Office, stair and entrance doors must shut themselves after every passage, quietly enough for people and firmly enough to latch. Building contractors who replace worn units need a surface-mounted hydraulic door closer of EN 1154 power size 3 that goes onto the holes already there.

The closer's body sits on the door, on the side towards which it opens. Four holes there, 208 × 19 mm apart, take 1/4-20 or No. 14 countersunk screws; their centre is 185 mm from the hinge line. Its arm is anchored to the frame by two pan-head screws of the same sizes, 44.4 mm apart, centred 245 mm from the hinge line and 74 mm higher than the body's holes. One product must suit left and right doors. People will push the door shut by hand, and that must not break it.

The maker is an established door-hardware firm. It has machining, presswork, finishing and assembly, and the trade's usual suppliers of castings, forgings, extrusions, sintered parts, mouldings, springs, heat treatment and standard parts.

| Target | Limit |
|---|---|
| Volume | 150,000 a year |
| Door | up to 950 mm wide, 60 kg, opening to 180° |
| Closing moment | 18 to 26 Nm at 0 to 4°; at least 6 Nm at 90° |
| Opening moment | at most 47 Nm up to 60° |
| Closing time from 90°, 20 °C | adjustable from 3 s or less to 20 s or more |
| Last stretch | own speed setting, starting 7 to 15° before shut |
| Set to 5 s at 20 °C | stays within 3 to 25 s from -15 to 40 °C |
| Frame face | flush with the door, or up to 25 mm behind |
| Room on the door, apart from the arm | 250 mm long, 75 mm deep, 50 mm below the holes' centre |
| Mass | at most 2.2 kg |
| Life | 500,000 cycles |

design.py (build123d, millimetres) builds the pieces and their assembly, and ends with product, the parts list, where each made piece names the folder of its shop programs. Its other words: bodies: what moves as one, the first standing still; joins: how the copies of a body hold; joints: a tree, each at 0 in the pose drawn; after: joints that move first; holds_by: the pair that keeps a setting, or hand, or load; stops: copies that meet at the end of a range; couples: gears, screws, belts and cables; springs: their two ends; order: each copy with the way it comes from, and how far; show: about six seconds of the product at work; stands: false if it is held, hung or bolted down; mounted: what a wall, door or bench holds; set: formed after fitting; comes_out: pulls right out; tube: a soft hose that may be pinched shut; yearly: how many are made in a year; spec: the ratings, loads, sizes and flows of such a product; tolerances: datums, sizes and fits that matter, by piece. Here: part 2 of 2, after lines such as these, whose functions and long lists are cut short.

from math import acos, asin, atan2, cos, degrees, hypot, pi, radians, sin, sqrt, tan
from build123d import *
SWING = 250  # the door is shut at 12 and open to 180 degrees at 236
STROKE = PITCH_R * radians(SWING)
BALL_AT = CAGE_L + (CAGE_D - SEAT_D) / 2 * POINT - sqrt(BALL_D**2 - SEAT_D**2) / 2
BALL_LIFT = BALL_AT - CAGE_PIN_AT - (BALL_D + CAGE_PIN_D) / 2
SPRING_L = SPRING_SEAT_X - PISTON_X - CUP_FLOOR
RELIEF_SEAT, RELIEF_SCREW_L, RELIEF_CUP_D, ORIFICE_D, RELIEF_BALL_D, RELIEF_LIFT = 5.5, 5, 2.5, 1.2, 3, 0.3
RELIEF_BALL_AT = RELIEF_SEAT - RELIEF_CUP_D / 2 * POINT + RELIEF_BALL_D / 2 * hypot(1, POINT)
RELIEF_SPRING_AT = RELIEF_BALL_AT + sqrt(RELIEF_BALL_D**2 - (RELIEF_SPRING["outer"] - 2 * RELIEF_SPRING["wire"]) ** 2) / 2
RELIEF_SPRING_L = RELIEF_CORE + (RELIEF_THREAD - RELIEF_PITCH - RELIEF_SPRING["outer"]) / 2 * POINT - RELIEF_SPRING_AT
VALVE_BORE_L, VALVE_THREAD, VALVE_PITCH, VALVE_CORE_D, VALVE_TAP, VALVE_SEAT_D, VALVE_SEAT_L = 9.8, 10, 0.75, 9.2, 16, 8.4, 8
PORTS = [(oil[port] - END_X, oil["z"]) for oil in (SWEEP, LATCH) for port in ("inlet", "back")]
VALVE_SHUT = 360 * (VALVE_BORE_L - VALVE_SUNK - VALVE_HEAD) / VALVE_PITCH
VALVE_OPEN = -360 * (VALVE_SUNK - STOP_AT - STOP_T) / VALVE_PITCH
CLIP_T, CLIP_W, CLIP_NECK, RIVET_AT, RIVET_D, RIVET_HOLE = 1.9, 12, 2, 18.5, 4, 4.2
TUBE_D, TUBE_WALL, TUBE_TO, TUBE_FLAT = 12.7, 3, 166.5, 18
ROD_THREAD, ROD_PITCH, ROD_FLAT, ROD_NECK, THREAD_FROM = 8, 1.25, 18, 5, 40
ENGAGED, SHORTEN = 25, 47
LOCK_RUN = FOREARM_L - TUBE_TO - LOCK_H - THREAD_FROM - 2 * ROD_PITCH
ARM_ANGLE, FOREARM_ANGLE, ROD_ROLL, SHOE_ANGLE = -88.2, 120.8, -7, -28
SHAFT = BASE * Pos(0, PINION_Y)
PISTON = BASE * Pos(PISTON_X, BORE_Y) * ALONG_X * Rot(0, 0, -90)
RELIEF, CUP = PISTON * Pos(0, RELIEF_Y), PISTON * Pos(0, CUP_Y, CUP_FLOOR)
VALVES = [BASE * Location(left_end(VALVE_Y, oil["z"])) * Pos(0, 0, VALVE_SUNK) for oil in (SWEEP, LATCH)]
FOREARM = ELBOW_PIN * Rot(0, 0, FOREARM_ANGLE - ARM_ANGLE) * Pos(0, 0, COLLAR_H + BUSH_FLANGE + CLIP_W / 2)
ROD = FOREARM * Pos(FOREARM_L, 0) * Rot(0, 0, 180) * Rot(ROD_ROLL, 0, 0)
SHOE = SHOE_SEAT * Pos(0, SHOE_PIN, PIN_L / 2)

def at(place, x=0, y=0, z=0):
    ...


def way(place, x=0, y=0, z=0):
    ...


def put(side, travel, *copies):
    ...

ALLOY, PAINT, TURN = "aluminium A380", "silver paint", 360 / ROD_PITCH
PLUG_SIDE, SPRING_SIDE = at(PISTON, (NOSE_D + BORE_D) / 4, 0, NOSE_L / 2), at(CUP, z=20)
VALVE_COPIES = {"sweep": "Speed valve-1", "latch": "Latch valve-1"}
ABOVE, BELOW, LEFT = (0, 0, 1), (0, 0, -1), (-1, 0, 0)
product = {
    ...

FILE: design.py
    "bodies": {
        "housing": ["Body-1"],
        "main arm": ["Pinion-1", "Cap-1", "Main arm-1", "Elbow pin-1", "Hub washer-1", "Elbow washer-1", "Arm screw-1", "Arm screw-2"],
        "piston": ["Piston-1", "Cage pin-1", "Relief seat-1", "Relief spring-1", "Outer spring-1", "Inner spring-1"],  # the springs ride in it
        "check ball": ["Check ball-1"],
        "relief ball": ["Relief ball-1"],
        "sweep valve": ["Speed valve-1", "Valve seal-1"],
        "latch valve": ["Latch valve-1", "Valve seal-2"],
        "elbow clip": ["Elbow clip-1", "Bush-1", "Tube rivet-1"],
        "tube": ["Forearm tube-1"],
        "rod": ["Forearm rod-1"],
        "lock nut": ["Lock nut-1"],
        "shoe clip": ["Shoe clip-1", "Bush-2", "Rod rivet-1"],
        "shoe": ["Shoe-1", "Shoe pin-1", "Shoe screw-1"],
    },
    "joins": [
        *[[f"Ball plug-{k + 1}", "Body-1", "press"] for k in range(len(PORTS))],
        *[[f"Needle bearing-{k}", f"Bearing nut-{k}", "press"] for k in (1, 2)],
        ["Cage pin-1", "Piston-1", "press"], ["Cap-1", "Pinion-1", "snap"], ["Elbow pin-1", "Main arm-1", "stake"],
        ["Bush-1", "Elbow clip-1", "snap"], ["Bush-2", "Shoe clip-1", "snap"],
        *[[f"Stop ring-{k}", "Body-1", "snap"] for k in (1, 2)],
    ],
    "joints": [
        {"name": "pinion", "type": "hinge", "on": "housing", "moves": "main arm", "at": at(SHAFT), "axis": ABOVE, "range": [0, SWING]},
        {"name": "piston", "type": "slide", "on": "housing", "moves": "piston", "at": at(PISTON), "axis": [1, 0, 0], "range": [0, STROKE]},
        {"name": "check", "type": "slide", "on": "piston", "moves": "check ball", "at": at(PISTON, z=BALL_AT), "axis": LEFT, "range": [0, BALL_LIFT], "holds_by": "load"},
        {"name": "relief", "type": "slide", "on": "piston", "moves": "relief ball", "at": at(RELIEF, z=RELIEF_BALL_AT), "axis": [1, 0, 0], "range": [0, RELIEF_LIFT], "holds_by": "load"},
        *[{"name": name, "type": "screw", "on": "housing", "moves": f"{name} valve", "at": at(VALVES[k]), "axis": [1, 0, 0], "pitch": VALVE_PITCH,
           "range": [VALVE_OPEN, VALVE_SHUT], "holds_by": [f"Valve seal-{k + 1}", "Body-1"]} for k, name in enumerate(VALVE_COPIES)],
        {"name": "elbow", "type": "hinge", "on": "main arm", "moves": "elbow clip", "at": at(FOREARM), "axis": ABOVE},
        # The rivets draw the legs onto the flats, which stiffens both tilts; in use the mounted shoe holds them, however worn
        {"name": "elbow tilt", "type": "hinge", "on": "elbow clip", "moves": "tube", "at": at(FOREARM, RIVET_AT), "axis": way(FOREARM, y=1),
         "range": [-15, 4.5], "holds_by": ["Elbow clip-1", "Forearm tube-1"]},
        {"name": "length", "type": "screw", "on": "tube", "moves": "rod", "at": at(FOREARM, TUBE_TO), "axis": way(FOREARM, 1), "pitch": ROD_PITCH,
         "range": [-SHORTEN * TURN, (ENGAGED + ROD_THREAD) * TURN], "after": {"lock": SHORTEN * TURN}, "comes_out": True, "holds_by": ["Lock nut-1", "Forearm tube-1"]},
        {"name": "lock", "type": "screw", "on": "rod", "moves": "lock nut", "at": at(FOREARM, TUBE_TO), "axis": way(FOREARM, 1), "pitch": ROD_PITCH,
         "range": [0, LOCK_RUN * TURN]},
        {"name": "shoe tilt", "type": "hinge", "on": "rod", "moves": "shoe clip", "at": at(ROD, RIVET_AT), "axis": way(ROD, y=1),
         "range": [-21, 21], "after": {"shoe": -SHOE_ANGLE}, "holds_by": ["Shoe clip-1", "Forearm rod-1"]},
        {"name": "shoe", "type": "hinge", "on": "shoe clip", "moves": "shoe", "at": at(ROD), "axis": way(ROD, z=1), "range": [-79, 135]},
    ],
    "stops": [
        {"joint": "piston", "at": 0, "between": ["Piston-1", "End plug-1"]}, {"joint": "piston", "at": STROKE, "between": ["Piston-1", "Body-1"]},
        {"joint": "check", "at": 0, "between": ["Check ball-1", "Piston-1"]}, {"joint": "check", "at": BALL_LIFT, "between": ["Check ball-1", "Cage pin-1"]},
        {"joint": "relief", "at": 0, "between": ["Relief ball-1", "Relief seat-1"]},
        *[{"joint": name, "at": VALVE_SHUT, "between": [copy, "Body-1"]} for name, copy in VALVE_COPIES.items()],
        *[{"joint": name, "at": VALVE_OPEN, "between": [copy, f"Stop ring-{k}"]} for k, (name, copy) in enumerate(VALVE_COPIES.items(), 1)],
    ],
    "couples": [{"follows": "piston", "drive": "pinion", "ratio": STROKE / SWING, "between": ["Piston-1", "Pinion-1"]}],
    "springs": [
        *[{"copy": copy, "from": ["piston", at(CUP)], "to": ["housing", at(CUP, z=SPRING_L)]} for copy in ("Outer spring-1", "Inner spring-1")],
        {"copy": "Relief spring-1", "from": ["relief ball", at(RELIEF, z=RELIEF_SPRING_AT)], "to": ["piston", at(RELIEF, z=RELIEF_SPRING_AT + RELIEF_SPRING_L)]},
    ],
    "order": [
        {"put": ["Body-1"]},
        put((0, 1, 0), 20, *[f"Ball plug-{k + 1}" for k in range(len(PORTS))]),
        put(LEFT, 200, "Outer spring-1"), put(LEFT, 200, "Inner spring-1"),
        {"group": "piston", "steps": [{"put": ["Piston-1"]}, put(LEFT, 15, "Check ball-1"), put(ABOVE, 30, "Cage pin-1"),
                                      put(LEFT, 15, "Relief spring-1"), put(LEFT, 15, "Relief ball-1"), put(LEFT, 15, "Relief seat-1")]},
        put(LEFT, 130, "@piston"), put(ABOVE, 70, "Pinion-1"),
        *[step for k, side, back in ((1, ABOVE, BELOW), (2, BELOW, ABOVE)) for step in (
            {"group": f"bearing {k}", "steps": [{"put": [f"Bearing nut-{k}"]}, put(back, 20, f"Shaft seal-{k}"), put(back, 15, f"Needle bearing-{k}"), put(back, 15, f"Nut seal-{k}")]},
            put(side, 35, f"Thrust washer-{k}"), put(side, 35, f"@bearing {k}"))],
        {"group": "plug", "steps": [{"put": ["End plug-1"]}, put((1, 0, 0), 15, "Plug seal-1")]}, put(LEFT, 30, "@plug"),
        *[step for k, copy in enumerate(VALVE_COPIES.values(), 1) for step in (
            {"group": f"valve {k}", "steps": [{"put": [copy]}, put(LEFT, 10, f"Valve seal-{k}")]}, put(LEFT, 55, f"@valve {k}"), put(LEFT, 10, f"Stop ring-{k}"))],
        {"group": "main arm", "steps": [{"put": ["Main arm-1"]}, put(ABOVE, 20, "Elbow pin-1")]},
        {"group": "rod", "steps": [{"put": ["Shoe clip-1"]}, put(way(ROD, z=-1), 20, "Bush-2"), put(way(ROD, 1), 25, "Forearm rod-1"),
                                   put(way(ROD, y=-1), 15, "Rod rivet-1"), put(way(ROD, 1), 40, "Lock nut-1")]},
        {"group": "forearm", "steps": [{"put": ["Elbow clip-1"]}, put(BELOW, 20, "Bush-1"), put(way(FOREARM, 1), 25, "Forearm tube-1"),
                                       put(way(FOREARM, y=-1), 20, "Tube rivet-1"), put(way(FOREARM, 1), 35, "@rod"), put(way(SHOE, y=1), 30, "Shoe-1"),
                                       put(way(SHOE, z=1), 25, "Shoe pin-1"), put(way(SHOE, z=-1), 15, "Shoe screw-1")]},
        put(ABOVE, 20, "@main arm"), put(ABOVE, 25, "Hub washer-1"), put(ABOVE, 35, "Arm screw-1"),
        put(ABOVE, 25, "@forearm"), put(ABOVE, 10, "Elbow washer-1"), put(ABOVE, 15, "Arm screw-2"), put(BELOW, 20, "Cap-1"),
    ],
    "show": [
        {"move": {"pinion": 12, "elbow": -43, "shoe": 28}, "seconds": 0.8},
        {"move": {"pinion": 162, "elbow": -107, "shoe": 32, "check": BALL_LIFT}, "seconds": 1.5},
        {"move": {"check": 0}, "seconds": 0.2},
        {"move": {"pinion": 48, "elbow": -46, "shoe": 5}, "seconds": 2.5, "steady": True},
        {"move": {"pinion": 12, "elbow": -43, "shoe": 28}, "seconds": 1},
    ],
    "stands": False,
    "mounted": ["Body-1", "Shoe-1"],

    "spec": {
        "work": [{"drive": "pinion", "by": "arm", "out": "piston", "travel": STROKE}],
        "loads": [{"joint": "pinion", "newton_metres": 50}, {"in": "Body-1", "bar": 60}],
        "flows": [  # the sweep and the latch, each ruled by its own valve alone; opening, past the check ball
            *[{"of": "oil", "bar": 20, "in": PLUG_SIDE, "out": SPRING_SIDE, "open": {"pinion": angle, other: VALVE_SHUT}, "shut": {"pinion": angle, own: VALVE_SHUT}}
              for angle, own, other in ((90, "sweep", "latch"), (25, "latch", "sweep"))],
            {"of": "oil", "bar": 20, "in": SPRING_SIDE, "out": PLUG_SIDE, "open": {"pinion": 90, "check": BALL_LIFT}},
        ],
    },
}
